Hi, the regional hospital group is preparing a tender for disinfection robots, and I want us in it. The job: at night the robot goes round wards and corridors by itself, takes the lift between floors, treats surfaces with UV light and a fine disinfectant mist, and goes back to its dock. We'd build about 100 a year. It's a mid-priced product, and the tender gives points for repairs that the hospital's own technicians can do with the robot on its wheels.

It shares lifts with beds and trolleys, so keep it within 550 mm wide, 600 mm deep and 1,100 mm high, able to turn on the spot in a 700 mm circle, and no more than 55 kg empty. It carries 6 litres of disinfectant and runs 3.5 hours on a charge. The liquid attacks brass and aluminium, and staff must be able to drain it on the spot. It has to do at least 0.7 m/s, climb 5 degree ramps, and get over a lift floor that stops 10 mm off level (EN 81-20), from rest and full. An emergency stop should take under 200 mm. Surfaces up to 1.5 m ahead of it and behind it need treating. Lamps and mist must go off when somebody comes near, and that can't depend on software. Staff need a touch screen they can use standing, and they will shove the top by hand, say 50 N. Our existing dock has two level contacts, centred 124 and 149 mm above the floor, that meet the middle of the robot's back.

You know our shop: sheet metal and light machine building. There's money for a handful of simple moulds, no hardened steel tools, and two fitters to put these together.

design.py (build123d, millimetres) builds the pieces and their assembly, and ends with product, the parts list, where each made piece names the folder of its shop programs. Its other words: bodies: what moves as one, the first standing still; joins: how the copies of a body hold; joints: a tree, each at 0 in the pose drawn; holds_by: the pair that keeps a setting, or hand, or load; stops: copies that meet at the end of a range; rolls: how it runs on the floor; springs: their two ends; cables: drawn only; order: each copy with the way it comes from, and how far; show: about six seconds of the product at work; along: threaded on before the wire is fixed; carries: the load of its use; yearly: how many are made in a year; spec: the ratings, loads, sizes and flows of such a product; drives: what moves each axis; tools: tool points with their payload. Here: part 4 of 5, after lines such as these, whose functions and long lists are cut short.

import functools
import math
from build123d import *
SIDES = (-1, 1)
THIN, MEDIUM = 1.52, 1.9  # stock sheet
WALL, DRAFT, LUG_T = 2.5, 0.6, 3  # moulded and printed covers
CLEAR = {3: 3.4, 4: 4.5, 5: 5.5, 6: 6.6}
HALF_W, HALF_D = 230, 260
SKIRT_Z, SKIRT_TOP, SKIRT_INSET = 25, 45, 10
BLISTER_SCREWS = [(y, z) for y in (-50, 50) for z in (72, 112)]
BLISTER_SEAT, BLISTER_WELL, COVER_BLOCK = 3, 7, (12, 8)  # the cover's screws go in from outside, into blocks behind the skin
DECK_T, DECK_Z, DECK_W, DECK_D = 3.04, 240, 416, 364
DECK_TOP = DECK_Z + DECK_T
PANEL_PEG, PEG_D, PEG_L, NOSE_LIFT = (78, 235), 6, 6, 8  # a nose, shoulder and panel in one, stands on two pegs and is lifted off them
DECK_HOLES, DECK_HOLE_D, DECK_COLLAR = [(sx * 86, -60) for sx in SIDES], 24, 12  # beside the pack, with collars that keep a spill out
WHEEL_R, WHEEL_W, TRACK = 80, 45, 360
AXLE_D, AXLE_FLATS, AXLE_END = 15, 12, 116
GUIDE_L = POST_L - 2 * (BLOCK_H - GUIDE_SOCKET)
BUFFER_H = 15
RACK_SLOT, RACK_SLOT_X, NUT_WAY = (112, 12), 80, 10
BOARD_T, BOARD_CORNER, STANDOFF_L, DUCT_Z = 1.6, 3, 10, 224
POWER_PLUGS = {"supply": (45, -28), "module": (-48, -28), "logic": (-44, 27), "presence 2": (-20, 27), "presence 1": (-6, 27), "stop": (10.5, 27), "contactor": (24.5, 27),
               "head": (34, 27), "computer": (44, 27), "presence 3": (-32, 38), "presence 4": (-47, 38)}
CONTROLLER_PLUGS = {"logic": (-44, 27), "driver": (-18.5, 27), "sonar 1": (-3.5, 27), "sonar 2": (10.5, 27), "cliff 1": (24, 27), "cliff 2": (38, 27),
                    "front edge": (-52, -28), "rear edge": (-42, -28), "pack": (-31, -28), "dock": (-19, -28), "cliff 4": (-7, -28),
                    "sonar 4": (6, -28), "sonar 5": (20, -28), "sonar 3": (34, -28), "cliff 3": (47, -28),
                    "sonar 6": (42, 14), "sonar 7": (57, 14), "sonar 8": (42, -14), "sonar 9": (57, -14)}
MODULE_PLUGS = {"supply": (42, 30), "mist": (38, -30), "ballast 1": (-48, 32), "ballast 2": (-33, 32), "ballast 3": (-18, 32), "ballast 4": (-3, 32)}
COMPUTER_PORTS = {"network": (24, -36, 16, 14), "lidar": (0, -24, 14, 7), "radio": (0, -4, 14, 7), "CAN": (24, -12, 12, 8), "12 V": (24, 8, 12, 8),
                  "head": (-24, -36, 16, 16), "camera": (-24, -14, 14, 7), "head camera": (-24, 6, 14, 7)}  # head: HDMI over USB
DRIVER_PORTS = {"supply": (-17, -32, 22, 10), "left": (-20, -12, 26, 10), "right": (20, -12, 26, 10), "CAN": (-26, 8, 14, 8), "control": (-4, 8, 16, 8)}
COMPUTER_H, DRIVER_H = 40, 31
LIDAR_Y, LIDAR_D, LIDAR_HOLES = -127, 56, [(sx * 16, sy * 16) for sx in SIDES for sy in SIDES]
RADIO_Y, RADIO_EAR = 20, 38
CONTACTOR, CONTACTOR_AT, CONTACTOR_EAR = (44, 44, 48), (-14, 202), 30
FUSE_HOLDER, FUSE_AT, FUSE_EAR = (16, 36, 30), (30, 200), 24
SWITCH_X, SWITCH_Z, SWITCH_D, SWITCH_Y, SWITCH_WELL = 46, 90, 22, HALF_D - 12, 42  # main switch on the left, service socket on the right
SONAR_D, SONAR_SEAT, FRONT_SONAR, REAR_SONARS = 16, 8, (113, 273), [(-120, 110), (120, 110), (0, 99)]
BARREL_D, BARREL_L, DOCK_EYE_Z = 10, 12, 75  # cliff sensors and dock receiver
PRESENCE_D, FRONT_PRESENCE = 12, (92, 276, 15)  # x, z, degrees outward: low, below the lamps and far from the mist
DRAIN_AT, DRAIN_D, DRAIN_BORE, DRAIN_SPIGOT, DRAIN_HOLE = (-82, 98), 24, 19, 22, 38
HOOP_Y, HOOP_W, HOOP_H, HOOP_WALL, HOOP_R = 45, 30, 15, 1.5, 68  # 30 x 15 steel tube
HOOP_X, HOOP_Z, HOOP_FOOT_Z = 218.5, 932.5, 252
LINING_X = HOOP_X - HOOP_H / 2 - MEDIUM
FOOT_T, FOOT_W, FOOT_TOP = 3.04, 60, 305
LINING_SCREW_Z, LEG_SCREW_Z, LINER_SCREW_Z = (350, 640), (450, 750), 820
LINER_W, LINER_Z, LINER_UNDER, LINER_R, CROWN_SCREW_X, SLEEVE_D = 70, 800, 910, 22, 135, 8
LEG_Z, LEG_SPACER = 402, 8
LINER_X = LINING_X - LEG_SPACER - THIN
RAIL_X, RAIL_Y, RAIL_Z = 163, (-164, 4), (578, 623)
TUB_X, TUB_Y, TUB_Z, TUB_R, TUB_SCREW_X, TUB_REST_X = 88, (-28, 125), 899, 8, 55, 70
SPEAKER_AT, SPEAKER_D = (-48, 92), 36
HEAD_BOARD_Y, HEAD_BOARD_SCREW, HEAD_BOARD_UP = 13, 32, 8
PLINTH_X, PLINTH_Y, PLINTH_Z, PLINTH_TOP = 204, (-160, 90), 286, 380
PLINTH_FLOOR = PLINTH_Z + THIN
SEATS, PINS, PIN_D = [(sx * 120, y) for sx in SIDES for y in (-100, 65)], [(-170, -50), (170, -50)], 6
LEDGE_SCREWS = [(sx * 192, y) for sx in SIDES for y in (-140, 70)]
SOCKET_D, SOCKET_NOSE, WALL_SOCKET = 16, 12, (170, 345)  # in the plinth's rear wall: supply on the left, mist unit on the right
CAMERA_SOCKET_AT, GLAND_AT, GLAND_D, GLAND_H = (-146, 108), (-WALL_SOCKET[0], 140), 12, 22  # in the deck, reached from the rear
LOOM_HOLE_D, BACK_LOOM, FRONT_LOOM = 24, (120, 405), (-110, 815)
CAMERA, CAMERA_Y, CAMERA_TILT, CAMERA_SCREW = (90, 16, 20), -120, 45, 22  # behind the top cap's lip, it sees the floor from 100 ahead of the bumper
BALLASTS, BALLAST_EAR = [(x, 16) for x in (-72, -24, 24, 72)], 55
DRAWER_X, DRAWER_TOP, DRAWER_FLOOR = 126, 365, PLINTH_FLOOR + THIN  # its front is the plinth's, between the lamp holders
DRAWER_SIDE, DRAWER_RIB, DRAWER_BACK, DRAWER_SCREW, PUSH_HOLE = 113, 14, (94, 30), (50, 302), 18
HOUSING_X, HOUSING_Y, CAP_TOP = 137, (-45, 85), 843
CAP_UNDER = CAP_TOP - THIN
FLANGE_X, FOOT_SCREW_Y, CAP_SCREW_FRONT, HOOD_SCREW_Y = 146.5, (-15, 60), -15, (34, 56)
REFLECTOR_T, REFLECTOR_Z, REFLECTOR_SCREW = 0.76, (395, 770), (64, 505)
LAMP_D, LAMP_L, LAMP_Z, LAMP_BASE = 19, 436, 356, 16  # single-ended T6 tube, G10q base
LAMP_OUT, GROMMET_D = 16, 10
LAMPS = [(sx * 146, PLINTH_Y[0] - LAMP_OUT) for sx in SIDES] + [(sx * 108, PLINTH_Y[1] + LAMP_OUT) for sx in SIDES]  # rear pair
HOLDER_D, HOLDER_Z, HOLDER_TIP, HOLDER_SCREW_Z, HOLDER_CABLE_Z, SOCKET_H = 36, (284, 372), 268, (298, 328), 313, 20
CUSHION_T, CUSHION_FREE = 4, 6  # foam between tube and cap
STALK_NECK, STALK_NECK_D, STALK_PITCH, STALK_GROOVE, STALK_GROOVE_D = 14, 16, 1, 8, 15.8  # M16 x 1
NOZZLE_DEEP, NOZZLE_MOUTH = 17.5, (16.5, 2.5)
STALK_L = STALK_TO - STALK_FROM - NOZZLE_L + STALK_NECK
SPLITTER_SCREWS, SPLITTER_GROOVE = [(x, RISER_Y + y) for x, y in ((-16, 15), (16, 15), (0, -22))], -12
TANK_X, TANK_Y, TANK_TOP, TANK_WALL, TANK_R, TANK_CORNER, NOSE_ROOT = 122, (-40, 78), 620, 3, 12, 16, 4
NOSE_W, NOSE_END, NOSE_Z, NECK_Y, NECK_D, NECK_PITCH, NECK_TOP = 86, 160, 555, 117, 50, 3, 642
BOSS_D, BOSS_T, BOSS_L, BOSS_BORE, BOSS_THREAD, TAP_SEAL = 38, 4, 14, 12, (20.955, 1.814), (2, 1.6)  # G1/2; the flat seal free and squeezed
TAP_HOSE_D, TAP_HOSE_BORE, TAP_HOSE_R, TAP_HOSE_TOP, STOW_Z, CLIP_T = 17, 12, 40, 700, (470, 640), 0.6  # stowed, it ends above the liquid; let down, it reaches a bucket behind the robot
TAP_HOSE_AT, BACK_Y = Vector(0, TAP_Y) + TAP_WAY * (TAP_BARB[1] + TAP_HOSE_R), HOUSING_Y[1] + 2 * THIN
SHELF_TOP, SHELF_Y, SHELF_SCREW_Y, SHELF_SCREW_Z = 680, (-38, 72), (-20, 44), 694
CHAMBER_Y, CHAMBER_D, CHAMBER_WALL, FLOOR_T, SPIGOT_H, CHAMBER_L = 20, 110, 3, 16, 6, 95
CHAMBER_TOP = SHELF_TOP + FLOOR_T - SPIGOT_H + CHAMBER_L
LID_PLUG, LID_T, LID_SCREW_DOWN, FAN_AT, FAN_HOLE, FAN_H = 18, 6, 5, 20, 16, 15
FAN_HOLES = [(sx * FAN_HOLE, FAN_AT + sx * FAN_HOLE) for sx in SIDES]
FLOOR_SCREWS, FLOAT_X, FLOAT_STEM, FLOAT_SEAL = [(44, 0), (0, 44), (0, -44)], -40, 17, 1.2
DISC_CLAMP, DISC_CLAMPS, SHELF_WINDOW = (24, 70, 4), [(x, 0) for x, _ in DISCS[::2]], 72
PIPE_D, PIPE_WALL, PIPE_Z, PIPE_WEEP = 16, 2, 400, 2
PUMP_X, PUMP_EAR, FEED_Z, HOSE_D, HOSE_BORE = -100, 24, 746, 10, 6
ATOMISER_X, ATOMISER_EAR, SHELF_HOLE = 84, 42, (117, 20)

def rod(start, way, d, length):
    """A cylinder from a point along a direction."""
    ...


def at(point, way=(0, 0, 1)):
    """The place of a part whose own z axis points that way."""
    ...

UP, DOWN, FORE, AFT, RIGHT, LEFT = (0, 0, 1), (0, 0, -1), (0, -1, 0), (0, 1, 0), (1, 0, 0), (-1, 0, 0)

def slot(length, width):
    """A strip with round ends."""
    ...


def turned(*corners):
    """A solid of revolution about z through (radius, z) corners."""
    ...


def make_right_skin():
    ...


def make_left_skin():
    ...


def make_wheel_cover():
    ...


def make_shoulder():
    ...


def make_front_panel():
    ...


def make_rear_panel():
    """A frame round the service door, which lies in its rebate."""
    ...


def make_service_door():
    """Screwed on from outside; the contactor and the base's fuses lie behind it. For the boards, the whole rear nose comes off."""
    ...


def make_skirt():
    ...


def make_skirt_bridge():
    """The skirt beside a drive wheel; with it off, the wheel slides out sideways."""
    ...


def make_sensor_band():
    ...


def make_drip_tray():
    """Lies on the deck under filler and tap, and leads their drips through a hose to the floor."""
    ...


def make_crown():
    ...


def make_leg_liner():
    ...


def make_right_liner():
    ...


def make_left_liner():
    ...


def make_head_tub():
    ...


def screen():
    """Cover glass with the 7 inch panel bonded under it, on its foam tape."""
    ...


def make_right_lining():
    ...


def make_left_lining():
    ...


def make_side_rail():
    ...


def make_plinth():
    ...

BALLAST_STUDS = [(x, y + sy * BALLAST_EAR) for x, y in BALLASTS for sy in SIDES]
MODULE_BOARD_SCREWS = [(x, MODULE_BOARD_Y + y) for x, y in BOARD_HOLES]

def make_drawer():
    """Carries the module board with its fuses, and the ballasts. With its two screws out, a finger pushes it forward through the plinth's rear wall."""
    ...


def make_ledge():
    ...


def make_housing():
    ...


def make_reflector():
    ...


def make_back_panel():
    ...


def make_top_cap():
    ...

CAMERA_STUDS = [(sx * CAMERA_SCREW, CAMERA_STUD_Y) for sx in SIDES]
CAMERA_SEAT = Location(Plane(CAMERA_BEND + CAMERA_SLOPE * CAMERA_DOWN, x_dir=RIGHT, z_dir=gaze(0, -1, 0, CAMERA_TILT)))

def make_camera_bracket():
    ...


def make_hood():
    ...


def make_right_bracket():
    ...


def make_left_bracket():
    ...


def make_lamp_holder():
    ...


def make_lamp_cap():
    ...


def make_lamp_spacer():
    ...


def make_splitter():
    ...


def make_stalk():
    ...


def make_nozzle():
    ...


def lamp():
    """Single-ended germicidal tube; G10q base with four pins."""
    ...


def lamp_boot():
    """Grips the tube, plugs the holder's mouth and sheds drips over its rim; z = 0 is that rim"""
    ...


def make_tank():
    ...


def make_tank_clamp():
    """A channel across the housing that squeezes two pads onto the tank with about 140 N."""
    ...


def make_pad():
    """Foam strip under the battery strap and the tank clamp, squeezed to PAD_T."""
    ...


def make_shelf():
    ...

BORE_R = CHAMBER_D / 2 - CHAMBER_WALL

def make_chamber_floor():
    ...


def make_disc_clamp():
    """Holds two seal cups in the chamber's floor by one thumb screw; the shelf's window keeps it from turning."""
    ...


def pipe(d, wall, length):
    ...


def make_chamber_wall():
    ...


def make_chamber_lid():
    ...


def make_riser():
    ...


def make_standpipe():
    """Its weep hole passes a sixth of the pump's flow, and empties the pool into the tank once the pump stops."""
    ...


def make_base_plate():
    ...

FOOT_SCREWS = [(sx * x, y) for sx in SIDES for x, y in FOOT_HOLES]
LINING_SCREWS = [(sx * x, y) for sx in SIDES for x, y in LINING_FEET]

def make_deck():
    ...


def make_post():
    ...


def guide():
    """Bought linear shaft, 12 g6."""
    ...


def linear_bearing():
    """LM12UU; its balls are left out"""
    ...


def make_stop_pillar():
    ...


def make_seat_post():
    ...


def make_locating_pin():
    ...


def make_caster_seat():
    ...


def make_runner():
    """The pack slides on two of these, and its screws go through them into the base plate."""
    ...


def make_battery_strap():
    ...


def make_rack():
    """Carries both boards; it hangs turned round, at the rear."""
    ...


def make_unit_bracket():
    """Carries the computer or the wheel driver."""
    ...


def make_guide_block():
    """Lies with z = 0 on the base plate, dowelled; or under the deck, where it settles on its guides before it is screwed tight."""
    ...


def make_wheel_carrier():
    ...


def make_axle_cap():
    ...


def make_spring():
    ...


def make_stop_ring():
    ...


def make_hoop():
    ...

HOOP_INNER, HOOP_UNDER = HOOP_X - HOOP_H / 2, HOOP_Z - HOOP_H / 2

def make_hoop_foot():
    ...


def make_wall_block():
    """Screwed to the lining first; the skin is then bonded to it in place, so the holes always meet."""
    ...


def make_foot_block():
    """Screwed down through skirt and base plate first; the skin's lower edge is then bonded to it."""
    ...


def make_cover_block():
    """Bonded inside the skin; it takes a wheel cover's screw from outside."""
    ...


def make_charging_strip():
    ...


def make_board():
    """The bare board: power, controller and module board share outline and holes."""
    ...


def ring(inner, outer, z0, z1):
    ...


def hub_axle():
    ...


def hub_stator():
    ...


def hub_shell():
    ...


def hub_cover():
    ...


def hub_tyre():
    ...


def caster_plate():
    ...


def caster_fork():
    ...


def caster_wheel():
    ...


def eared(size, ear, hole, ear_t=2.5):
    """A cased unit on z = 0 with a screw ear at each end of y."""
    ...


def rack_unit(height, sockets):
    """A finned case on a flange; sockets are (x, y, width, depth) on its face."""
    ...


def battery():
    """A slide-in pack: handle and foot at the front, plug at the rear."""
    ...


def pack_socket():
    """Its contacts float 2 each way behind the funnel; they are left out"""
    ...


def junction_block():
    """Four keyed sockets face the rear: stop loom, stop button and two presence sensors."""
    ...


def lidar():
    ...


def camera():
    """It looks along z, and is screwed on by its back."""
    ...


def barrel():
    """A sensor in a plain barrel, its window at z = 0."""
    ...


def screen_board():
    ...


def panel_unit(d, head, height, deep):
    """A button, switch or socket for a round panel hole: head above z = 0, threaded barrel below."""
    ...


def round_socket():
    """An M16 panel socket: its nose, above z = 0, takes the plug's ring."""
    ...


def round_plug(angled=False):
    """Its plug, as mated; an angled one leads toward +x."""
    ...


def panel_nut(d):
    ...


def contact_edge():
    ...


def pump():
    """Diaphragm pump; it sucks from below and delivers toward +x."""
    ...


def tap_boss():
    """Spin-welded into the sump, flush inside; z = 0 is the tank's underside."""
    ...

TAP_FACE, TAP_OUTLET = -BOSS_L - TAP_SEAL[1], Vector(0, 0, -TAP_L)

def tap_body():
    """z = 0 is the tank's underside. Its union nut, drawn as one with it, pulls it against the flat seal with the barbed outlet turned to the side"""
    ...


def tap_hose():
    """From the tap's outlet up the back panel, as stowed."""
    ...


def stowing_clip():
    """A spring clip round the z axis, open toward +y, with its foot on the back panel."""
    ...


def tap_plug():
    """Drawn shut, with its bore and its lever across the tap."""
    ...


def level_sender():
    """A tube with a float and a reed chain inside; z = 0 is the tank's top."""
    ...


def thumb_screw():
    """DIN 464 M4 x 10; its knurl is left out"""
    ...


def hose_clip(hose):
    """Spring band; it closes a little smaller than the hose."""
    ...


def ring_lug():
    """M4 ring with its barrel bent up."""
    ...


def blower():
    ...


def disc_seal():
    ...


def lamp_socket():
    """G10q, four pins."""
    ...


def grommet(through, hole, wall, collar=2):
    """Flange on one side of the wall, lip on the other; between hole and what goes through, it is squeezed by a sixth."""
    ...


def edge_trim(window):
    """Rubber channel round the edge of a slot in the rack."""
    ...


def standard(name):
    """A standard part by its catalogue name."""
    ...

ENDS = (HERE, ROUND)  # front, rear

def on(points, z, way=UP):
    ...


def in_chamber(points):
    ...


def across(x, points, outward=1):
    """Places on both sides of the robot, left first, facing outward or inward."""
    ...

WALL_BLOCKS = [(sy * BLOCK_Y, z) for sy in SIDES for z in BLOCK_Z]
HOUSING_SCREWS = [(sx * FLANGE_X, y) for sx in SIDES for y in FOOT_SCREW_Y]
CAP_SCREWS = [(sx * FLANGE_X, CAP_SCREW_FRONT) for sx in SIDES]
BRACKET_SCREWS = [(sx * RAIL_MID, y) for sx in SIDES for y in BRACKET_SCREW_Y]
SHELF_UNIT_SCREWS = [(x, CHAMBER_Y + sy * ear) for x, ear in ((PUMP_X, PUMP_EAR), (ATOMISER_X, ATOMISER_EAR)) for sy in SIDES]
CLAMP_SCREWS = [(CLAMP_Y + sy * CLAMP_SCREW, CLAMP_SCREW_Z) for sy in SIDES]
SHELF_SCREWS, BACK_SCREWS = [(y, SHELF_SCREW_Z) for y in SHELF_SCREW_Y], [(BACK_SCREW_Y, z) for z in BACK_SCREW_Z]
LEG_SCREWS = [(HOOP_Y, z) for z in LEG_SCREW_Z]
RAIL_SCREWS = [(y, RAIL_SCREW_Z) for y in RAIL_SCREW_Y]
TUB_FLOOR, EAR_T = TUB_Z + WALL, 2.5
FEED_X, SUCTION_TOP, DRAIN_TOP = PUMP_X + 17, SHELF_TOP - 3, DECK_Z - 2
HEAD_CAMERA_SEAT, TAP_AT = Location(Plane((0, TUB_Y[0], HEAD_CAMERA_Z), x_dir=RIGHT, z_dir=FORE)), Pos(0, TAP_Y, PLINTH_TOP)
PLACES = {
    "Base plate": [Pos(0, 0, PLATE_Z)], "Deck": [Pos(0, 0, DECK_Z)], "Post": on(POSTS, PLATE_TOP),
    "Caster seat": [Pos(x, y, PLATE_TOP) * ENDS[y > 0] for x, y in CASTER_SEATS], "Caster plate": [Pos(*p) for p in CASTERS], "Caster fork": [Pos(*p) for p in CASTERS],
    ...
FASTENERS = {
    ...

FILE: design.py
    "Foot screw": ("ISO4762 M6x12", on(FOOT_SCREWS, DECK_TOP + FOOT_T)),
    "Foot nut": ("CLINCH M6", on(FOOT_SCREWS, DECK_Z, DOWN)),
    "Lining screw": ("ISO4762 M5x8", on(LINING_SCREWS, DECK_TOP + MEDIUM)),
    "Lining nut": ("CLINCH M5", on(LINING_SCREWS, DECK_Z, DOWN)),
    "Hoop screw": ("TAPPING 4.2x9.5", across(LINING_X, [(HOOP_Y, z) for z in LINING_SCREW_Z], -1)),
    "Liner screw": ("TAPPING 4.2x13", across(LINING_X - 3, [(HOOP_Y, LINER_SCREW_Z)], -1)),
    "Leg screw": ("TAPPING 4.2x19", across(LINER_X, LEG_SCREWS, -1)),
    "Crown screw": ("TAPPING 4.2x32", on([(sx * CROWN_SCREW_X, HOOP_Y) for sx in SIDES], HOOP_UNDER - 4, DOWN)),
    "Tub screw": ("TAPPING 4.2x13", [at((sx * TUB_SCREW_X, HOOP_Y + HOOP_W / 2 + 4, HOOP_Z), AFT) for sx in SIDES]),
    "Skin screw": ("TAPPING 3.5x13", across(LINING_X, WALL_BLOCKS, -1)),
    "Wheel cover screw": ("TAPPING 2.9x13", across(HALF_W + BLISTER_SEAT, BLISTER_SCREWS)),
    "Rail screw": ("ISO7380 M4x6", across(HOOP_INNER, RAIL_SCREWS)),
    "Rail nut": ("CLINCH M4", across(LINING_X - THIN, RAIL_SCREWS, -1)),
    "Bracket screw": ("ISO7380 M4x6", on(BRACKET_SCREWS, RAIL_Z[1] + THIN)),
    "Bracket nut": ("CLINCH M4", on(BRACKET_SCREWS, RAIL_Z[1] - THIN, DOWN)),
    "Camera screw": ("ISO7380 M3x6", [CAMERA_SEAT * at((sx * CAMERA_SCREW, 0, -THIN), DOWN) for sx in SIDES]),
    "Head camera screw": ("ISO7380 M3x8", [HEAD_CAMERA_SEAT * at((sx * CAMERA_SCREW, 0, -WALL), DOWN) for sx in SIDES]),
    "Camera stud": ("STUD M3x8", on(CAMERA_STUDS, CAP_TOP, DOWN)),
    "Camera nut": ("ISO10511 M3", on(CAMERA_STUDS, CAP_UNDER - THIN, DOWN)),
    "Screen board screw": ("TAPPING 2.9x9.5", on([(sx * HEAD_BOARD_SCREW, HEAD_BOARD_Y) for sx in SIDES], TUB_FLOOR + HEAD_BOARD_UP + BOARD_T)),
    "Plinth screw": ("ISO4762 M5x12", on(SEATS, PLINTH_FLOOR)),
    "Drawer screw": ("ISO7380 M4x8", [at((sx * DRAWER_SCREW[0], PLINTH_Y[1], DRAWER_SCREW[1]), AFT) for sx in SIDES]),
    "Drawer nut": ("CLINCH M4", [at((sx * DRAWER_SCREW[0], PLINTH_Y[1] - 2 * THIN, DRAWER_SCREW[1]), FORE) for sx in SIDES]),
    "Ballast stud": ("STUD M3x10", on(BALLAST_STUDS, PLINTH_FLOOR)),
    "Ballast nut": ("ISO10511 M3", on(BALLAST_STUDS, DRAWER_FLOOR + EAR_T)),
    "Module standoff": ("STANDOFF M3x10", on(MODULE_BOARD_SCREWS, PLINTH_FLOOR)),
    "Module board screw": ("ISO7380 M3x6", on(MODULE_BOARD_SCREWS, PLINTH_FLOOR + STANDOFF_L + BOARD_T)),
    "Holder screw": ("ISO7380 M4x8", [Pos(x, y) * ENDS[y > 0] * at((0, LAMP_OUT + THIN, z), AFT) for x, y in LAMPS for z in HOLDER_SCREW_Z]),
    "Ledge screw": ("ISO7380 M4x6", on(LEDGE_SCREWS, PLINTH_TOP)),
    "Ledge nut": ("CLINCH M4", on(LEDGE_SCREWS, PLINTH_TOP - 2 * THIN, DOWN)),
    "Housing screw": ("ISO7380 M4x6", on(HOUSING_SCREWS, PLINTH_TOP + THIN)),
    "Housing nut": ("CLINCH M4", on(HOUSING_SCREWS, PLINTH_TOP - THIN, DOWN)),
    "Reflector screw": ("ISO7380 M3x5", [at((sx * REFLECTOR_SCREW[0], HOUSING_Y[0] - REFLECTOR_T, REFLECTOR_SCREW[1]), FORE) for sx in SIDES]),
    "Reflector nut": ("CLINCH M3", [at((sx * REFLECTOR_SCREW[0], HOUSING_Y[0] + THIN, REFLECTOR_SCREW[1]), AFT) for sx in SIDES]),
    "Clamp screw": ("ISO7380 M4x8", across(HOUSING_X + THIN, CLAMP_SCREWS)),
    "Clamp nut": ("CLINCH M4", across(HOUSING_X - 2 * THIN, CLAMP_SCREWS, -1)),
    "Shelf screw": ("ISO7380 M4x6", across(HOUSING_X, SHELF_SCREWS)),
    "Shelf nut": ("CLINCH M4", across(HOUSING_X - 2 * THIN, SHELF_SCREWS, -1)),
    "Back screw": ("ISO7380 M4x6", across(HOUSING_X + THIN, BACK_SCREWS)),
    "Back nut": ("CLINCH M4", across(HOUSING_X - THIN, BACK_SCREWS, -1)),
    "Clip screw": ("ISO7380 M3x6", [at((TAP_HOSE_AT.X, BACK_Y + CLIP_T, z), AFT) for z in STOW_Z]),
    "Clip nut": ("CLINCH M3", [at((TAP_HOSE_AT.X, BACK_Y - THIN, z), FORE) for z in STOW_Z]),
    "Floor screw": ("TAPPING 3.5x13", on(in_chamber(FLOOR_SCREWS), SHELF_TOP - THIN, DOWN)),
    "Disc insert": ("INSERT M4x8", on(in_chamber(DISC_CLAMPS), SHELF_TOP, DOWN)),
    "Shelf unit screw": ("ISO4762 M3x6", on(SHELF_UNIT_SCREWS, SHELF_TOP + EAR_T)),
    "Shelf unit nut": ("CLINCH M3", on(SHELF_UNIT_SCREWS, SHELF_TOP - THIN, DOWN)),
    "Lid screw": ("TAPPING 2.9x13", across(CHAMBER_D / 2, [(CHAMBER_Y, CHAMBER_TOP - LID_SCREW_DOWN)])),
    "Blower screw": ("TAPPING 2.9x25", on(in_chamber(FAN_HOLES), CHAMBER_TOP + LID_T + FAN_H)),
    "Splitter screw": ("TAPPING 2.9x9.5", on(SPLITTER_SCREWS, CAP_UNDER, DOWN)),
    "Cap screw": ("ISO7380 M4x6", on(CAP_SCREWS, CAP_TOP)),
    "Cap nut": ("CLINCH M4", on(CAP_SCREWS, CAP_UNDER - THIN, DOWN)),
    "Hood screw": ("TAPPING 3.5x13", on([(sx * FLANGE_X, y) for sx in SIDES for y in HOOD_SCREW_Y], CAP_UNDER - THIN, DOWN)),
    "Lamp screw": ("ISO7380 M4x45", on(LAMPS, CAP_TOP)),
}
PLACES |= {name: places for name, (_, places) in FASTENERS.items()}


def copies(name, piece=None):
    """Every copy of a piece, in its place."""
    piece = standard(FASTENERS[name][0]) if piece is None else piece
    return [place * piece for place in PLACES[name]]


if __name__ == "__main__":
    assembly = Compound(children=[
        *copies("Base plate", make_base_plate()),  # Base plate
        *copies("Deck", make_deck()),  # Deck
        *copies("Post", make_post()),  # Post
        *copies("Caster seat", make_caster_seat()),  # Caster seat
        *copies("Caster plate", caster_plate()),  # Caster plate
        *copies("Caster fork", caster_fork()),  # Caster fork
        *copies("Caster wheel", caster_wheel()),  # Caster wheel
        *copies("Guide block", make_guide_block()),  # Guide block
        *copies("Guide", guide()),  # Guide
        *copies("Stop ring", make_stop_ring()),  # Stop ring
        *copies("Spring", make_spring()),  # Spring
        *copies("Stop pillar", make_stop_pillar()),  # Stop pillar
        *copies("Buffer", turned((0, -10), (3, -10), (3, 0), (10, 0), (9, BUFFER_H, 3), (0, BUFFER_H))),  # Buffer
        *copies("Wheel carrier", make_wheel_carrier()),  # Wheel carrier
        *copies("Axle cap", make_axle_cap()),  # Axle cap
        *copies("Linear bearing", linear_bearing()),  # Linear bearing
        *copies("Hub axle", hub_axle()),  # Hub axle
        *copies("Hub stator", hub_stator()),  # Hub stator
        *copies("Hub encoder", ring(24, 36, -15, -10)),  # Hub encoder
        *copies("Hub shell", hub_shell()),  # Hub shell
        *copies("Hub cover", hub_cover()),  # Hub cover
        *copies("Hub magnets", ring(54.5, 58, -11, 9)),  # Hub magnets
        *copies("Hub encoder ring", ring(26, 32, -19, -16)),  # Hub encoder ring
        *copies("Hub seal", ring(AXLE_D / 2 + 0.05, 13, -33, -28)),  # Hub seal
        *copies("Tyre", hub_tyre()),  # Tyre
        *copies("Hub bearing inner", ring(AXLE_D / 2, 10.7, 0, 11)),  # Hub bearing inner
        *copies("Hub bearing outer", ring(10.75, 17.5, 0, 11)),  # Hub bearing outer
        *copies("Runner", make_runner()),  # Runner
        *copies("Battery", battery()),  # Battery
        *copies("Battery strap", make_battery_strap()),  # Battery strap
        *copies("Pad", make_pad()),  # Pad
        *copies("Rack", make_rack()),  # Rack
        *copies("Unit bracket", make_unit_bracket()),  # Unit bracket
        *copies("Computer", rack_unit(COMPUTER_H, COMPUTER_PORTS.values())),  # Computer
        *copies("Wheel driver", rack_unit(DRIVER_H, DRIVER_PORTS.values())),  # Wheel driver

        *copies("Controller board", make_board()),  # Controller board
        *copies("Power board", make_board()),  # Power board
        *copies("Slot trim", edge_trim(slot(*RACK_SLOT))),  # Slot trim
        *copies("Deck grommet", grommet(20, DECK_HOLE_D, DECK_T, DECK_COLLAR)),  # Deck grommet
        *copies("Gland nut", panel_nut(GLAND_D)),  # Gland nut
        *copies("Contactor", eared(CONTACTOR, CONTACTOR_EAR, CLEAR[4])),  # Contactor
        *copies("Fuse holder", eared(FUSE_HOLDER, FUSE_EAR, CLEAR[4])),  # Fuse holder
        *copies("Pack socket", pack_socket()),  # Pack socket
        *copies("Cliff sensor", barrel()),  # Cliff sensor
        *copies("Dock receiver", barrel()),  # Dock receiver
        *copies("Lidar", lidar()),  # Lidar
        *copies("Lift radio", eared((44, 62, 18), RADIO_EAR, CLEAR[3])),  # Lift radio
        *copies("Sensor band", make_sensor_band()),  # Sensor band
        *copies("Drip tray", make_drip_tray()),  # Drip tray
        *copies("Drain hose", pipe(DRAIN_D, (DRAIN_D - DRAIN_BORE) / 2, DRAIN_TOP - SKIRT_Z)),  # Drain hose
        *copies("Drain clip", hose_clip(DRAIN_D)),  # Drain clip
        *copies("Sonar", turned((0, -18), (SONAR_D / 2, -18), (SONAR_D / 2, 0), (SONAR_D / 2 + 2, 0), (SONAR_D / 2 + 1.5, 1), (0, 1))),  # Sonar
        *copies("Sonar nut", panel_nut(SONAR_D)),  # Sonar nut
        *copies("Seat post", make_seat_post()),  # Seat post
        *copies("Locating pin", make_locating_pin()),  # Locating pin
        *copies("Skirt", make_skirt()),  # Skirt
        *copies("Skirt bridge", make_skirt_bridge()),  # Skirt bridge
        *copies("Contact edge", contact_edge()),  # Contact edge
        *copies("Shoulder", make_shoulder()),  # Shoulder
        *copies("Front panel", make_front_panel()),  # Front panel
        *copies("Rear panel", make_rear_panel()),  # Rear panel
        *copies("Service door", make_service_door()),  # Service door
        *copies("Charging strip", make_charging_strip()),  # Charging strip
        *copies("Ring lug", ring_lug()),  # Ring lug
        *copies("Main switch", panel_unit(SWITCH_D, 28, 12, 26)),  # Main switch
        *copies("Service socket", panel_unit(SWITCH_D, 28, 12, 26)),  # Service socket
        *copies("Stop button", panel_unit(SWITCH_D, 32, 22, 28)),  # Stop button
        *copies("Switch nut", panel_nut(SWITCH_D)),  # Switch nut
        *copies("Hoop", make_hoop()),  # Hoop
        *copies("Hoop sleeve", ring(2.5, SLEEVE_D / 2, 0, HOOP_H - HOOP_WALL)),  # Hoop sleeve
        *copies("Hoop foot", make_hoop_foot()),  # Hoop foot
        *copies("Left lining", make_left_lining()),  # Left lining
        *copies("Right lining", make_right_lining()),  # Right lining
        *copies("Left skin", make_left_skin()),  # Left skin
        *copies("Right skin", make_right_skin()),  # Right skin
        *copies("Cover block", make_cover_block()),  # Cover block
        *copies("Wheel cover", make_wheel_cover()),  # Wheel cover
        *copies("Wall block", make_wall_block()),  # Wall block
        *copies("Foot block", make_foot_block()),  # Foot block
        *copies("Side rail", make_side_rail()),  # Side rail
        *copies("Leg liner", make_leg_liner()),  # Leg liner
        *copies("Leg spacer", ring(2.25, 4, 0, LEG_SPACER)),  # Leg spacer
        *copies("Left liner", make_left_liner()),  # Left liner
        *copies("Right liner", make_right_liner()),  # Right liner
        *copies("Crown", make_crown()),  # Crown
        *copies("Head tub", make_head_tub()),  # Head tub
        *copies("Screen", screen()),  # Screen
        *copies("Depth camera", camera()),  # Depth camera
        *copies("Camera bracket", make_camera_bracket()),  # Camera bracket
        *copies("Screen board", screen_board()),  # Screen board
        *copies("Speaker", turned((0, 0), (SPEAKER_D / 2, 0), (SPEAKER_D / 2, 3), (9, 8), (9, 13), (0, 13))),  # Speaker
        *copies("Presence sensor", turned((0, -12), (PRESENCE_D / 2, -12), (PRESENCE_D / 2, 0), (PRESENCE_D / 2 + 1, 0), (PRESENCE_D / 2 + 1, 1), (5, 1), (4, 5, 3), (0, 5))),  # Presence sensor
        *copies("Junction block", junction_block()),  # Junction block
        *copies("Plinth", make_plinth()),  # Plinth
        *copies("Drawer", make_drawer()),  # Drawer
        *copies("Ledge", make_ledge()),  # Ledge
        *copies("Housing", make_housing()),  # Housing
        *copies("Back panel", make_back_panel()),  # Back panel
        *copies("Top cap", make_top_cap()),  # Top cap
        *copies("Hood", make_hood()),  # Hood
        *copies("Left bracket", make_left_bracket()),  # Left bracket
        *copies("Right bracket", make_right_bracket()),  # Right bracket
        *copies("Reflector", make_reflector()),  # Reflector
        *copies("Ballast", eared((38, 96, 26), BALLAST_EAR, CLEAR[3])),  # Ballast
        *copies("Module board", make_board()),  # Module board
        *copies("Module socket", round_socket()),  # Module socket
        *copies("Module plug", round_plug(True)),  # Module plug
        *copies("Mist socket", round_socket()),  # Mist socket
        *copies("Mist plug", round_plug(True)),  # Mist plug
        *copies("Camera socket", round_socket()),  # Camera socket
        *copies("Camera plug", round_plug()),  # Camera plug
        *copies("Socket nut", panel_nut(SOCKET_D)),  # Socket nut
        *copies("Lamp holder", make_lamp_holder()),  # Lamp holder
        *copies("Lamp socket", lamp_socket()),  # Lamp socket
        *copies("Lamp", lamp()),  # Lamp
        *copies("Lamp boot", lamp_boot()),  # Lamp boot
        *copies("Cable grommet", grommet(6, GROMMET_D, THIN)),  # Cable grommet
        *copies("Lamp cap", make_lamp_cap()),  # Lamp cap
        *copies("Lamp cushion", rod((0, 0, 0), UP, LAMP_D + 1, CUSHION_FREE)),  # Lamp cushion
        *copies("Lamp spacer", make_lamp_spacer()),  # Lamp spacer
        *copies("Tank", make_tank()),  # Tank
        *copies("Level sender", level_sender()),  # Level sender
        *copies("Tap boss", tap_boss()),  # Tap boss
        *copies("Tap seal", ring(BOSS_BORE / 2, 9.25, 0, TAP_SEAL[0])),  # Tap seal
        *copies("Tap body", tap_body()),  # Tap body
        *copies("Tap plug", tap_plug()),  # Tap plug
        *copies("Tap hose", tap_hose()),  # Tap hose
        *copies("Tap clip", hose_clip(TAP_HOSE_D)),  # Tap clip
        *copies("Stowing clip", stowing_clip()),  # Stowing clip
        *copies("Filler cap", turned((0, 0), (NECK_D / 2, 0), (NECK_D / 2, -14), (NECK_D / 2 + 3, -14), (NECK_D / 2 + 3, 4, 2), (0, 4))),  # Filler cap
        *copies("Tank clamp", make_tank_clamp()),  # Tank clamp
        *copies("Shelf", make_shelf()),  # Shelf
        *copies("Pipe grommet", grommet(PIPE_D, PIPE_D + 6, TANK_WALL)),  # Pipe grommet
        *copies("Hose grommet", grommet(HOSE_D, HOSE_D + 6, TANK_WALL)),  # Hose grommet
        *copies("Feed grommet", grommet(HOSE_D, HOSE_D + 4, CHAMBER_WALL + 0.7)),  # Feed grommet
        *copies("Chamber floor", make_chamber_floor()),  # Chamber floor
        *copies("Chamber wall", make_chamber_wall()),  # Chamber wall
        *copies("Chamber lid", make_chamber_lid()),  # Chamber lid
        *copies("Lid seal", standard("ORING 100x3")),  # Lid seal
        *copies("Standpipe", make_standpipe()),  # Standpipe
        *copies("Riser", make_riser()),  # Riser
        *copies("Disc seal", disc_seal()),  # Disc seal
        *copies("Mist disc", rod((0, 0, 0), UP, 20, 1.5)),  # Mist disc
        *copies("Loom grommet", grommet(20, LOOM_HOLE_D, THIN)),  # Loom grommet
        *copies("Disc clamp", make_disc_clamp()),  # Disc clamp
        *copies("Disc screw", thumb_screw()),  # Disc screw
        *copies("Float seal", ring(4, 7, 0, 1.5)),  # Float seal
        *copies("Float switch", turned((0, -FLOAT_STEM), (4, -FLOAT_STEM), (4, 0), (7, 0), (7, 4), (3, 4), (3, 14), (8, 14), (8, 30), (3, 30), (3, 36), (0, 36))),  # Float switch
        *copies("Blower", blower()),  # Blower
        *copies("Pump", pump()),  # Pump
        *copies("Atomiser driver", eared((34, 70, 56), ATOMISER_EAR, CLEAR[3])),  # Atomiser driver
        *copies("Suction hose", pipe(HOSE_D, 2, SUCTION_TOP - PLINTH_TOP - 8)),  # Suction hose
        *copies("Feed hose", pipe(HOSE_D, 2, -FEED_X - BORE_R + 6)),  # Feed hose
        *copies("Hose clip", hose_clip(HOSE_D)),  # Hose clip
        *copies("Splitter", make_splitter()),  # Splitter
        *copies("Riser seal", standard("ORING 23x3")),  # Riser seal
        *copies("Stalk", make_stalk()),  # Stalk
        *copies("Stalk seal", standard("ORING 15.5x1.5")),  # Stalk seal
        *copies("Nozzle", make_nozzle()),  # Nozzle
        *copies("Caster screw"),  # Caster screw
        *copies("Caster nut"),  # Caster nut
        *copies("Seat screw"),  # Seat screw
        *copies("Plate screw"),  # Plate screw
        *copies("Deck screw"),  # Deck screw
        *copies("Block dowel"),  # Block dowel
        *copies("Spring washer"),  # Spring washer
        *copies("Guide screw"),  # Guide screw
        *copies("Pillar screw"),  # Pillar screw
        *copies("Axle screw"),  # Axle screw
        *copies("Strap screw"),  # Strap screw
        *copies("Runner screw"),  # Runner screw
        *copies("Battery screw"),  # Battery screw
        *copies("Floor unit screw"),  # Floor unit screw
        *copies("Rack screw"),  # Rack screw
        *copies("Rack nut"),  # Rack nut
        *copies("Unit screw"),  # Unit screw
        *copies("Unit nut"),  # Unit nut
        *copies("Rack standoff"),  # Rack standoff
        *copies("Board screw"),  # Board screw
        *copies("Lidar screw"),  # Lidar screw
        *copies("Radio screw"),  # Radio screw
        *copies("Radio nut"),  # Radio nut
        *copies("Band screw"),  # Band screw
        *copies("Tray screw"),  # Tray screw
        *copies("Tray nut"),  # Tray nut
        *copies("Seat post screw"),  # Seat post screw
        *copies("Skirt screw"),  # Skirt screw
        *copies("Cover screw"),  # Cover screw
        *copies("Nose screw"),  # Nose screw
        *copies("Shoulder screw"),  # Shoulder screw
        *copies("Shoulder nut"),  # Shoulder nut
        *copies("Deck gland"),  # Deck gland
        *copies("Door insert"),  # Door insert
        *copies("Door screw"),  # Door screw
        *copies("Strip screw"),  # Strip screw
        *copies("Lug screw"),  # Lug screw
        *copies("Foot screw"),  # Foot screw
        *copies("Foot nut"),  # Foot nut
        *copies("Lining screw"),  # Lining screw
        *copies("Lining nut"),  # Lining nut
        *copies("Hoop screw"),  # Hoop screw
        *copies("Liner screw"),  # Liner screw
        *copies("Leg screw"),  # Leg screw
        *copies("Crown screw"),  # Crown screw
        *copies("Tub screw"),  # Tub screw
        *copies("Skin screw"),  # Skin screw
        *copies("Wheel cover screw"),  # Wheel cover screw
        *copies("Rail screw"),  # Rail screw
        *copies("Rail nut"),  # Rail nut
        *copies("Bracket screw"),  # Bracket screw
        *copies("Bracket nut"),  # Bracket nut
        *copies("Camera screw"),  # Camera screw
        *copies("Head camera screw"),  # Head camera screw
        *copies("Camera stud"),  # Camera stud
        *copies("Camera nut"),  # Camera nut
        *copies("Screen board screw"),  # Screen board screw
        *copies("Plinth screw"),  # Plinth screw
        *copies("Drawer screw"),  # Drawer screw
        *copies("Drawer nut"),  # Drawer nut
        *copies("Ballast stud"),  # Ballast stud
        *copies("Ballast nut"),  # Ballast nut
        *copies("Module standoff"),  # Module standoff
        *copies("Module board screw"),  # Module board screw
        *copies("Holder screw"),  # Holder screw
        *copies("Ledge screw"),  # Ledge screw
        *copies("Ledge nut"),  # Ledge nut
        *copies("Housing screw"),  # Housing screw
        *copies("Housing nut"),  # Housing nut
        *copies("Reflector screw"),  # Reflector screw
        *copies("Reflector nut"),  # Reflector nut
        *copies("Clamp screw"),  # Clamp screw
        *copies("Clamp nut"),  # Clamp nut
        *copies("Shelf screw"),  # Shelf screw
        *copies("Shelf nut"),  # Shelf nut
        *copies("Back screw"),  # Back screw
        *copies("Back nut"),  # Back nut
        *copies("Clip screw"),  # Clip screw
        *copies("Clip nut"),  # Clip nut
        *copies("Floor screw"),  # Floor screw
        *copies("Disc insert"),  # Disc insert
        *copies("Shelf unit screw"),  # Shelf unit screw
        *copies("Shelf unit nut"),  # Shelf unit nut
        *copies("Lid screw"),  # Lid screw
        *copies("Blower screw"),  # Blower screw
        *copies("Splitter screw"),  # Splitter screw
        *copies("Cap screw"),  # Cap screw
        *copies("Cap nut"),  # Cap nut
        *copies("Hood screw"),  # Hood screw
        *copies("Lamp screw"),  # Lamp screw
    ])


def every(*names):
    """The names of all copies of these pieces."""
    return [f"{name}-{k + 1}" for name in names for k in range(len(PLACES[name]))]


def share(name, k, of=2):
    """The k-th of equal shares of a piece's copies: one side, one end, one corner."""
    count = len(PLACES[name]) // of
    return every(name)[k * count:(k + 1) * count]


def put(names, way=UP, travel=40):
    return {"put": [names] if isinstance(names, str) else names, "from": list(way), "travel": travel}


def lead_in(names, *moves):
    """A step whose way in has several straight moves, listed from the piece's place outward."""
    return {"put": [names] if isinstance(names, str) else names, "path": [list(move) for move in moves]}


def fit(names, travel=30):
    """Steps that bring screws, nuts and plugs in along their own axes."""
    ways = {}
    for copy in every(names) if isinstance(names, str) else names:
        name, _, k = copy.rpartition("-")
        ways.setdefault(tuple(round(v, 4) + 0 for v in PLACES[name][int(k) - 1].z_axis.direction), []).append(copy)
    return [put(some, way, travel) for way, some in ways.items()]


def group(name, first, *steps):
    """A sub-assembly that starts with one piece on the bench."""
    return {"group": name, "steps": [{"put": [first]}, *steps]}


def lead(d, *points, finish="black rubber", end="frame"):
    """A cable through corner points, bent at up to five diameters' radius."""
    points = [Vector(p) for p in points]
    runs = [b - a for a, b in zip(points, points[1:])]
    slant = [0, *(math.tan(math.radians(a.get_angle(b)) / 2) for a, b in zip(runs, runs[1:])), 0]
    room = [run.length / max(a + b, 0.01) for run, a, b in zip(runs, slant, slant[1:])]
    through = [(points[0], runs[0])]
    for k, (a, b) in enumerate(zip(runs, runs[1:]), 1):
        cut = slant[k] * min(5 * d, 0.97 * room[k - 1], 0.97 * room[k])
        through += [(points[k] - a.normalized() * cut, a), (points[k] + b.normalized() * cut, b)]
    through.append((points[-1], runs[-1]))
    return {"d": d, "finish": finish, "through": [[end if k >= len(through) - 3 else "frame", [round(v, 2) for v in p], [round(v, 3) for v in way.normalized()]] for k, (p, way) in enumerate(through)]}


def plug(piece, spot, *heights):
    """Points straight above a socket on a board or a unit."""
    return [tuple((PLACES[piece][0] * Pos(spot[0], spot[1], h)).position) for h in heights]


def power(name, out=30):
    return plug("Power board", POWER_PLUGS[name], BOARD_T + 1, out)


def controller(name, out=26):
    return plug("Controller board", CONTROLLER_PLUGS[name], BOARD_T + 1, out)


def module(name, out=36):
    return plug("Module board", MODULE_PLUGS[name], BOARD_T + 1, out)


def computer(name, out=56):
    return plug("Computer", COMPUTER_PORTS[name], out, COMPUTER_H - 6)


def driver(name, out=60):
    return plug("Wheel driver", DRIVER_PORTS[name], out, DRIVER_H - 6)


def beside(points, dx, dz):
    """The same points, moved to one pole of a plug."""
    return [(x + dx, y, z + dz) for x, y, z in points]


def side(k, *names):
    """The copies of these pieces on the left or at the front (0), or on the right or at the rear (1)."""
    return [copy for name in names for copy in share(name, k)]


def over(points, to=142):
    """From a rear board's top row, up and forward through the rack's slot."""
    x, y, _ = points[-1]
    return [*points, (x, y, DUCT_Z), (x, to, DUCT_Z)]


def up_the_arch(sx, y):
    return [(sx * HOOP_X, y, 208), (sx * HOOP_X, y, HOOP_Z - 40), (sx * (HOOP_X - 40), y, HOOP_Z)]


def over_pack(x, *ys):
    """Along the gap between the pack's strap and the deck."""
    return [(x, y, OVER_PACK) for y in ys]


def round_bracket(sx, points):
    """From a side lane round the outer edge of a unit's bracket, and on through these points to its socket."""
    _, y, z = points[0]
    return [(sx * BRACKET_LANE, -128, z), (sx * BRACKET_LANE, y, z), *points]


def motor_lead(sx):
    """Down a side lane to the axle, with a loop for the suspension's travel."""
    return [(sx * 97, -75, 135), (sx * 97, -35, WHEEL_R), (sx * 97, 0, WHEEL_R), (sx * AXLE_END, 0, WHEEL_R)]


def behind(sensor, run, length=BARREL_L):
    """The last two points of a sensor's lead: so far behind its barrel, and at it."""
    point, way = sensor
    return [tuple(point - way * (length + back)) for back in (run, 0)]


def through_deck(k, dx, dy, z):
    """Up through the left or the right grommet in the deck."""
    x, y = DECK_HOLES[k]
    return [(x + dx, y + dy, DUCT_Z - 2), (x + dx, y + dy, z)]


def to_band(points, k, lane, dx, dy, z):
    """From a rear board over the pack, and up through the deck on the side of a sensor in the band."""
    sx = SIDES[k]
    return [*over(points, 120 + lane / 2), *over_pack(sx * lane, 76 + lane, 40), *through_deck(k, sx * dx, dy, z)]


def to_flank(points, sx, y, z):
    """From a rear board along the rack, and out to the room over a wheel."""
    return [*over(points, y), (sx * 96, y - 12, OVER_PACK), (sx * 150, 78, z), (sx * 192, 72, z)]


SILVER, DARK, GREY, BLACK, ANODISED = "#cfcdca paint", "#2c2d2f paint", "#7c8085 paint", "#141415 paint", "black anodised"
ALUMINIUM, BAR, STEEL, STAINLESS = "aluminium 5052-H32", "aluminium 6061-T6", "mild steel S235", "stainless steel 304"
MADE = {
    "Base plate": (STEEL, BLACK), "Deck": (ALUMINIUM, BLACK), "Post": (BAR, "aluminium"), "Caster seat": (STEEL, "zinc steel"),
    "Guide block": (BAR, "aluminium"), "Stop pillar": (BAR, "aluminium"), "Wheel carrier": (BAR, "aluminium"), "Axle cap": (BAR, "aluminium"),
    "Spring": ("spring steel", "zinc steel"), "Stop ring": ("rubber NR", "black rubber"), "Runner": ("acetal (POM)", "black plastic"), "Battery strap": (STEEL, "zinc steel"), "Pad": ("foam", "black rubber"),
    "Rack": (ALUMINIUM, "aluminium"), "Unit bracket": (ALUMINIUM, "aluminium"), "Power board": ("FR4", "green plastic"), "Controller board": ("FR4", "green plastic"), "Module board": ("FR4", "green plastic"),
    "Sensor band": ("PA12", BLACK), "Seat post": (BAR, ANODISED), "Locating pin": (BAR, ANODISED), "Skirt": ("PA12", BLACK), "Skirt bridge": ("PA12", BLACK), "Shoulder": ("ABS", SILVER),
    "Front panel": ("PA12", DARK), "Rear panel": ("PA12", DARK), "Service door": ("PA12", DARK), "Drip tray": ("PA12", BLACK), "Charging strip": (STAINLESS, "stainless steel"), "Hoop": (STEEL, BLACK), "Hoop foot": (STEEL, BLACK),
    "Left lining": (ALUMINIUM, GREY), "Right lining": (ALUMINIUM, GREY), "Left skin": ("ABS", SILVER), "Right skin": ("ABS", SILVER), "Wheel cover": ("PA12", "#57544f paint"),
    "Wall block": ("ABS", "white plastic"), "Cover block": ("ABS", "white plastic"), "Foot block": ("ABS", "white plastic"), "Side rail": (STEEL, GREY), "Leg liner": (ALUMINIUM, DARK), "Left liner": ("PA12", DARK), "Right liner": ("PA12", DARK), "Crown": ("ABS", SILVER), "Head tub": ("PA12", DARK),
    "Plinth": (STEEL, DARK), "Drawer": (ALUMINIUM, DARK), "Ledge": (ALUMINIUM, SILVER), "Housing": (ALUMINIUM, "#45484c paint"), "Back panel": (STAINLESS, "stainless steel"), "Reflector": (STAINLESS, "stainless steel"),
    "Top cap": (ALUMINIUM, SILVER), "Camera bracket": (ALUMINIUM, BLACK), "Hood": ("PA12", BLACK), "Left bracket": (STEEL, "#45484c paint"), "Right bracket": (STEEL, "#45484c paint"),
    "Lamp holder": (BAR, ANODISED), "Lamp cap": (BAR, ANODISED), "Lamp spacer": (STAINLESS, "stainless steel"),
    "Tank": ("HDPE", "black plastic"), "Tank clamp": (STAINLESS, "stainless steel"), "Shelf": (STAINLESS, "stainless steel"),  # carbon black keeps the rear lamps' light out of the tank
    "Chamber floor": ("PP", "#d8d4c4 plastic"), "Chamber wall": ("PP", "#d8d4c4 plastic"), "Chamber lid": ("PP", "#d8d4c4 plastic"), "Standpipe": ("PP", "#d8d4c4 plastic"), "Riser": ("PP", "#d8d4c4 plastic"), "Disc clamp": ("PP", "#d8d4c4 plastic"),
    "Splitter": ("PA12", "#55565a paint"), "Stalk": ("PP", "#c4d2e4 plastic"), "Nozzle": ("PP", "white plastic"),
}
HUB = "brushless hub motor 24 V 200 W, 160 x 45 tyre, direct drive, two 6202 bearings, Hall sensors and 4096-count encoder"
CASTER = "plate swivel caster 75 mm, ball race, polyurethane wheel, 40 kg"
TAP = "PP angle drain tap, quarter turn, 8 mm bore, with G1/2 union nut and 12 mm barb"
DISC = "ultrasonic transducer 20 mm 1.7 MHz in a silicone seal cup"
BOUGHT = {  # name, finish, grams
    "Hub axle": (HUB, "steel", 100), "Hub stator": (HUB, "copper", 1000), "Hub encoder": (HUB, "green plastic", 15), "Hub bearing inner": (HUB, "steel", 15), "Hub bearing outer": (HUB, "steel", 30),
    "Hub shell": (HUB, "aluminium", 440), "Hub cover": (HUB, "aluminium", 170), "Hub magnets": (HUB, "nickel", 185), "Hub encoder ring": (HUB, "black plastic", 12), "Hub seal": (HUB, "black rubber", 4), "Tyre": (HUB, "black rubber", 350),
    "Caster plate": (CASTER, "zinc steel", 130), "Caster fork": (CASTER, "zinc steel", 140), "Caster wheel": (CASTER, "#4a4038 plastic", 115),
    "Guide": (f"hardened and ground linear shaft 12 g6 x {GUIDE_L}, hard chromed, both ends tapped M6", "chrome", 160), "Linear bearing": ("sealed linear ball bearing LM12UU, 12 x 21 x 30", "steel", 42),
    "Buffer": ("rubber buffer 20 x 15 with M6 stud", "black rubber", 10),
    "Battery": ("slide-in LiFePO4 battery pack 25.6 V 52 Ah with BMS protection, thermistor, 50 A fuse, charge gauge on CAN, diode-blocked charge poles and a keyed plug", "#2456a8 plastic", 11700),
    "Computer": ("fanless navigation computer 12 V 25 W with CAN, HDMI, USB 3, RJ45 and Wi-Fi", "#3a3c40 paint", 560), "Wheel driver": ("dual hub servo driver 24 V, 2 x 15 A, 30 A peak, CAN, forward and reverse enable inputs, settable current limit, brakes through resistors when unpowered", "#1c1c1e paint", 400),
    "Contactor": ("DC safety contactor 50 A, coil 24 V 2 W", "black plastic", 160), "Fuse holder": ("covered blade fuse holder with 15 A fuse", "black plastic", 20),
    "Pack socket": ("floating blind-mate pack socket, keyed: two poles 50 A, two 20 A, three for CAN", "#8a8c90 plastic", 60), "Gland nut": ("panel nut M12 x 1.5", "black plastic", 1),
    "Cliff sensor": ("laser time-of-flight distance sensor 5 V, 2 m, 2 degree beam, 10 mm barrel", "black plastic", 3), "Dock receiver": ("infrared dock beacon receiver 5 V, 10 mm barrel", "black plastic", 2),
    "Lidar": ("2D lidar scanner 5 V, 25 m", "black plastic", 190), "Lift radio": ("LoRa lift-call radio 5 V, USB", "black plastic", 50), "Sonar": ("ultrasonic range sensor 5 V, M16 x 1 barrel", "black plastic", 6), "Sonar nut": ("panel nut M16 x 1", "black plastic", 1),
    "Contact edge": ("rubber safety contact edge 16 x 18, 690 long, trips at 3 mm, with 8k2 end resistor", "black rubber", 180), "Service socket": ("capped RJ45 panel socket M22", "black plastic", 20), "Main switch": ("main switch 22 mm, 32 V 50 A", "black plastic", 30),
    "Stop button": ("emergency stop button 22 mm, latching, two NC contacts", "red plastic", 30), "Switch nut": ("panel nut M22 x 1", "black plastic", 2),
    "Screen": ("7 inch touch display 5 V with cover glass and foam tape", "#1b2030 plastic", 340), "Depth camera": ("splash-proof depth camera 5 V, USB 3, 87 x 58 degrees", "black plastic", 60),
    "Screen board": ("HDMI display controller with USB hub and audio amplifier 12 V 8 W", "green plastic", 20), "Speaker": ("loudspeaker 36 mm 4 ohm 3 W", "black plastic", 18), "Presence sensor": ("PIR presence sensor 24 V, 8 m, 110 degrees, contact opens on a person", "black plastic", 4),
    "Junction block": ("plug-in junction block 24 V, keyed sockets 6 + 4 + 4 + 4 poles, adhesive foot", "#8a8c90 plastic", 8), "Ring lug": ("tinned ring lug M4, 2.5 mm2, bent", "nickel", 1), "Hoop sleeve": ("plain steel spacer 5 x 8 x 13.5", "steel", 3),
    "Deck grommet": ("rubber sleeve grommet 20 x 24 for 3 mm sheet, collar 12 high", "black rubber", 4), "Slot trim": ("rubber edge trim for 2 mm sheet, 240 long", "black rubber", 3),
    "Lamp cushion": ("silicone foam disc 20 x 6", "white plastic", 0.5), "Float seal": ("EPDM sealing washer 8 x 14 x 1.5", "black rubber", 0.2), "Hose clip": ("stainless spring hose clip 10 mm", "stainless steel", 1),
    "Ballast": ("electronic UV lamp ballast 24 V 21 W", "aluminium", 130), "Module socket": ("sealed keyed panel connector M16, 8 poles, 10 A", "black plastic", 14),
    "Mist socket": ("sealed keyed panel connector M16, 4 poles, 10 A", "black plastic", 14), "Camera socket": ("sealed USB 3 panel connector M16", "black plastic", 12), "Socket nut": ("panel nut M16 x 1", "black plastic", 1),
    "Module plug": ("sealed angled cable plug M16, 8 poles, 10 A", "black plastic", 28), "Mist plug": ("sealed angled cable plug M16, 4 poles, 10 A", "black plastic", 28), "Camera plug": ("sealed USB 3 cable plug M16", "black plastic", 20),
    "Lamp socket": ("G10q ceramic lamp socket", "white plastic", 16), "Lamp boot": ("silicone sealing boot for a 19 mm lamp", "black rubber", 2.5), "Lamp": ("UV-C germicidal lamp 21 W, ozone-free quartz tube 19 x 436, G10q", "#9fe6ff plastic", 65),
    "Filler cap": ("vented screw cap 50 mm with EPDM seal", "black plastic", 12), "Pipe grommet": ("EPDM tank grommet 16 x 22", "black rubber", 2), "Hose grommet": ("EPDM tank grommet 10 x 16", "black rubber", 1.5), "Feed grommet": ("EPDM grommet 10 x 14", "black rubber", 1),
    "Cable grommet": ("rubber cable grommet 6 x 10", "black rubber", 0.6), "Loom grommet": ("rubber cable grommet 20 x 24", "black rubber", 2), "Leg spacer": ("nylon spacer 4.5 x 8 x 8", "black plastic", 0.3),
    "Mist disc": (DISC, "nickel", 3), "Disc seal": (DISC, "white plastic", 3), "Float switch": ("PP float switch M8", "white plastic", 8), "Blower": ("waterproof fan 40 x 15, 24 V 3 W", "black plastic", 26),
    "Pump": ("diaphragm pump 24 V 4 W, 0.5 l/min, PP and EPDM", "black plastic", 110), "Atomiser driver": ("four-channel ultrasonic driver 24 V 72 W with terminals for pump, fan, float switch and level sender", "aluminium", 170),
    "Suction hose": ("silicone hose 6 x 10", "white plastic", 17), "Feed hose": ("silicone hose 6 x 10, short", "white plastic", 2),
    "Drain hose": ("silicone hose 19 x 24", "white plastic", 41), "Drain clip": ("stainless spring hose clip 24 mm", "stainless steel", 3), "Disc screw": ("stainless knurled thumb screw DIN 464 M4 x 10", "stainless steel", 8),
    "Tap boss": ("HDPE spin-weld fitting G1/2 male", "black plastic", 7), "Tap seal": ("flat EPDM seal for G1/2, 12 x 18.5 x 2", "black rubber", 0.4), "Tap hose": ("black EPDM hose 12 x 17, 415 long", "black rubber", 56),
    "Tap clip": ("stainless spring hose clip 17 mm", "stainless steel", 2), "Stowing clip": ("stainless spring tool clip 17 mm", "stainless steel", 3),
    "Tap body": (TAP, "black plastic", 20), "Tap plug": (TAP, "#2456a8 plastic", 6), "Level sender": ("tubular reed level sender 16 x 232, PP, 0 to 190 ohm", "white plastic", 40),
}


def thread(male, d, pitch, start, end):
    return {"male": male, "d": d, "pitch": pitch, "from": list(start), "to": list(end)}


pieces = {name: {"folder": name.lower().replace(" ", "_"), "material": material, "finish": finish} for name, (material, finish) in MADE.items()}
pieces |= {name: {"bought": sold, "finish": finish, "grams": grams} for name, (sold, finish, grams) in BOUGHT.items()}
pieces |= {name: {"bought": sold} for name, (sold, _) in FASTENERS.items()}
pieces |= {"Lid seal": {"bought": "ORING 100x3", "material": "rubber EPDM"}, "Riser seal": {"bought": "ORING 23x3", "material": "rubber EPDM"}, "Stalk seal": {"bought": "ORING 15.5x1.5", "material": "rubber EPDM"}}
for name in ("Shelf nut", "Shelf unit nut", "Floor screw", "Lid screw", "Blower screw", "Splitter screw", "Clip screw", "Clip nut", "Clamp nut", "Disc insert"):  # near the liquid; the nuts are the hardened kind for stainless sheet
    pieces[name]["finish"] = "stainless steel"
for name, material in {"Tyre": "rubber", "Buffer": "rubber", "Contact edge": "rubber", "Pipe grommet": "rubber EPDM", "Hose grommet": "rubber EPDM", "Feed grommet": "rubber EPDM", "Cable grommet": "rubber EPDM", "Loom grommet": "rubber EPDM", "Deck grommet": "rubber EPDM", "Slot trim": "rubber EPDM",
                       "Float seal": "rubber EPDM", "Lamp cushion": "foam", "Disc seal": "silicone", "Leg spacer": "PA6", "Suction hose": "silicone", "Feed hose": "silicone", "Drain hose": "silicone", "Lamp boot": "silicone",
                       "Tap boss": "HDPE", "Tap seal": "rubber EPDM", "Tap hose": "rubber EPDM", "Filler cap": "PP", "Tap body": "PP", "Tap plug": "PP", "Level sender": "PP", "Guide": "hardened shaft steel", "Linear bearing": "bearing steel 100Cr6"}.items():
    pieces[name]["material"] = material

for name, threads in {
    "Buffer": [thread(True, 6, 1, (0, 0, 0), (0, 0, -10))], "Float switch": [thread(True, 8, 1.25, (0, 0, 0), (0, 0, -FLOAT_STEM))],
    "Guide": [thread(False, 6, 1, (0, 0, z), (0, 0, z + way * 15)) for z, way in ((0, 1), (GUIDE_L, -1))], "Disc screw": [thread(True, 4, 0.7, (0, 0, 0), (0, 0, -10))],
    "Lidar": [thread(False, 3, 0.5, (*p, 0), (*p, 7)) for p in LIDAR_HOLES], "Depth camera": [thread(False, 3, 0.5, (sx * CAMERA_SCREW, 0, 0), (sx * CAMERA_SCREW, 0, 7)) for sx in SIDES],
    **{name: [thread(True, d, 1, (0, 0, 0), (0, 0, -12))] for name, d in (("Main switch", SWITCH_D), ("Service socket", SWITCH_D), ("Stop button", SWITCH_D), ("Sonar", SONAR_D))},
    **{f"{name} socket": [thread(True, SOCKET_D, 1, (0, 0, 0), (0, 0, -12)), thread(True, SOCKET_D, 0.75, (0, 0, SOCKET_NOSE), (0, 0, 3))] for name in ("Module", "Mist", "Camera")},
    **{f"{name} plug": [thread(False, SOCKET_D, 0.75, (0, 0, 4), (0, 0, SOCKET_NOSE))] for name in ("Module", "Mist", "Camera")}, "Gland nut": [thread(False, GLAND_D, 1.5, (0, 0, 0), (0, 0, 4))],
    "Tap boss": [thread(True, *BOSS_THREAD, (0, 0, -BOSS_L), (0, 0, -BOSS_T))], "Tap body": [thread(False, *BOSS_THREAD, (0, 0, TAP_FACE + 10), (0, 0, TAP_FACE))],
    **{name: [thread(False, d, 1, (0, 0, 0), (0, 0, 4))] for name, d in (("Switch nut", SWITCH_D), ("Socket nut", SOCKET_D), ("Sonar nut", SONAR_D))},
    "Stalk": [thread(True, STALK_NECK_D, STALK_PITCH, (0, 0, STALK_L), (0, 0, STALK_L - STALK_NECK + 2))], "Nozzle": [thread(False, STALK_NECK_D, STALK_PITCH, (0, 0, NOZZLE_MOUTH[1]), (0, 0, STALK_NECK + 2))],
    "Filler cap": [thread(False, NECK_D, NECK_PITCH, (0, 0, 0), (0, 0, -14))], "Tank": [thread(True, NECK_D, NECK_PITCH, (0, NECK_Y, NECK_TOP), (0, NECK_Y, NECK_TOP - 16))],  # formed by the mould, drawn plain
}.items():
    pieces[name]["threads"] = threads

HAND_NAMES, CORNER_NAMES = ("left", "right"), ("front left", "front right", "rear left", "rear right")
HUB_FIXED, HUB_TURNING = ("Hub axle", "Hub stator", "Hub encoder", "Hub bearing inner"), ("Hub shell", "Hub cover", "Hub magnets", "Hub encoder ring", "Hub seal", "Hub bearing outer", "Tyre")
PRESSED_IN = {"Caster nut": "Caster seat", "Unit nut": "Unit bracket", "Rack standoff": "Rack", "Shoulder nut": "Deck", "Clip nut": "Back panel", "Rail nut": "Side rail", "Bracket nut": "Side rail", "Stop ring": "Guide", "Radio nut": "Deck", "Tray nut": "Deck", "Deck grommet": "Deck", "Slot trim": "Rack", "Foot nut": "Deck",
              "Lining nut": "Deck", "Ballast stud": "Drawer", "Module standoff": "Drawer", "Drawer nut": "Drawer", "Ledge nut": "Plinth", "Housing nut": "Ledge", "Reflector nut": "Housing", "Back nut": "Housing", "Cap nut": "Housing",
              "Clamp nut": "Tank clamp", "Shelf nut": "Shelf", "Shelf unit nut": "Shelf", "Disc seal": "Chamber floor", "Disc insert": "Chamber floor", "Door insert": "Rear panel", "Camera stud": "Top cap", "Cable grommet": "Plinth", "Pipe grommet": "Tank", "Hose grommet": "Tank",
              "Feed grommet": "Chamber wall", "Suction hose": "Pump", "Feed hose": "Pump", "Drain hose": "Drip tray", "Riser seal": "Splitter", "Stalk seal": "Splitter", "Lamp": "Lamp socket", "Lamp boot": "Lamp", "Tap hose": "Tap body"}
BONDED_TO = {"Contact edge": "Skirt", "Screen": "Crown", "Speaker": "Head tub", "Reflector": "Housing", "Lamp socket": "Lamp holder", "Junction block": "Head tub",
             "Dock receiver": "Service door", "Linear bearing": "Wheel carrier"}
WELDED_TO = {"Hoop foot": "Hoop", "Hoop sleeve": "Hoop", "Chamber wall": "Chamber floor", "Standpipe": "Chamber floor", "Riser": "Chamber lid", "Tap boss": "Tank"}  # steel by MIG, polypropylene by hot gas, the boss by spinning


def joined(pairs, how):
    return [[copy, host, how] for name, to in pairs.items() for k, host in enumerate(every(to)) for copy in share(name, k, len(PLACES[to]))]


def suspension(k):
    hand, out = HAND_NAMES[k], (SIDES[k], 0, 0)
    return [
        group(f"{hand} carrier", f"Wheel carrier-{k + 1}", *fit(share("Linear bearing", k), 40), put(side(k, *HUB_FIXED, *HUB_TURNING), out, 60), put(f"Axle cap-{k + 1}", DOWN, 90), *fit(share("Axle screw", k), 60)),
        group(f"{hand} stop", f"Guide block-{k + 3}", put(f"Stop pillar-{k + 1}", DOWN), *fit(share("Pillar screw", k)), put(f"Buffer-{k + 1}", DOWN)),
        group(f"{hand} drive", f"Guide block-{k + 1}", put(share("Block dowel", k), DOWN), put(share("Guide", k)), *fit(share("Guide screw", k, 4)), put(share("Stop ring", k), UP, 200), put(f"@{hand} carrier", UP, 240),
              put(share("Spring washer", k), UP, 100), put(share("Spring", k), UP, 120), put(f"@{hand} stop", UP, 110), *fit(share("Guide screw", k + 2, 4))),
        put(f"@{hand} drive", UP, 120),
    ]


def caster(k):
    name = f"{CORNER_NAMES[k]} caster"
    return [group(name, f"Caster seat-{k + 1}", *fit(share("Caster nut", k, 4)), put([f"Caster {part}-{k + 1}" for part in ("plate", "fork", "wheel")], DOWN, 80), *fit(share("Caster screw", k, 4), 100)), put(f"@{name}", UP, 120)]


def wall(k):
    hand, inward = HAND_NAMES[k], (-SIDES[k], 0, 0)
    return [group(f"{hand} rail", f"Side rail-{k + 1}", *fit(share("Rail nut", k), 15), *fit(share("Bracket nut", k), 50)),
            group(f"{hand} lining", f"{hand.title()} lining-1", put(f"@{hand} rail", inward), *fit(share("Rail screw", k))),
            lead_in(f"@{hand} lining", (-SIDES[k] * 62, 0, 0), (0, -400, 0))]


def skin(k):
    """The robot is the jig: the blocks are screwed to it, and the skin is bonded to them."""
    hand, out = HAND_NAMES[k], (SIDES[k], 0, 0)
    sonars, nuts = (every(name)[5 + 2 * k:7 + 2 * k] for name in ("Sonar", "Sonar nut"))
    return [put(side(k, "Wall block", "Foot block"), out), *fit(side(k, "Skin screw", "Cover screw")),
            group(f"{hand} wheel cover", f"Wheel cover-{k + 1}", *fit([*sonars, f"Presence sensor-{k + 5}"]), *fit(nuts)),
            group(f"{hand} skin", f"{hand.title()} skin-1", put(share("Cover block", k), (-SIDES[k], 0, 0)), put(f"@{hand} wheel cover", out), *fit(share("Wheel cover screw", k))), put(f"@{hand} skin", out, 120)]


def nose(k, panel):
    """Shoulder and panel are screwed together on the bench; two screws in the slot hold them on the robot."""
    name = f"{('front', 'rear')[k]} nose"
    return [group(name, f"Shoulder-{k + 1}", put(panel, DOWN, 40), *fit(share("Nose screw", k), 150)), lead_in(f"@{name}", (0, 0, NOSE_LIFT), (0, SIDES[k] * 200, 0)), *fit(share("Shoulder screw", k))]
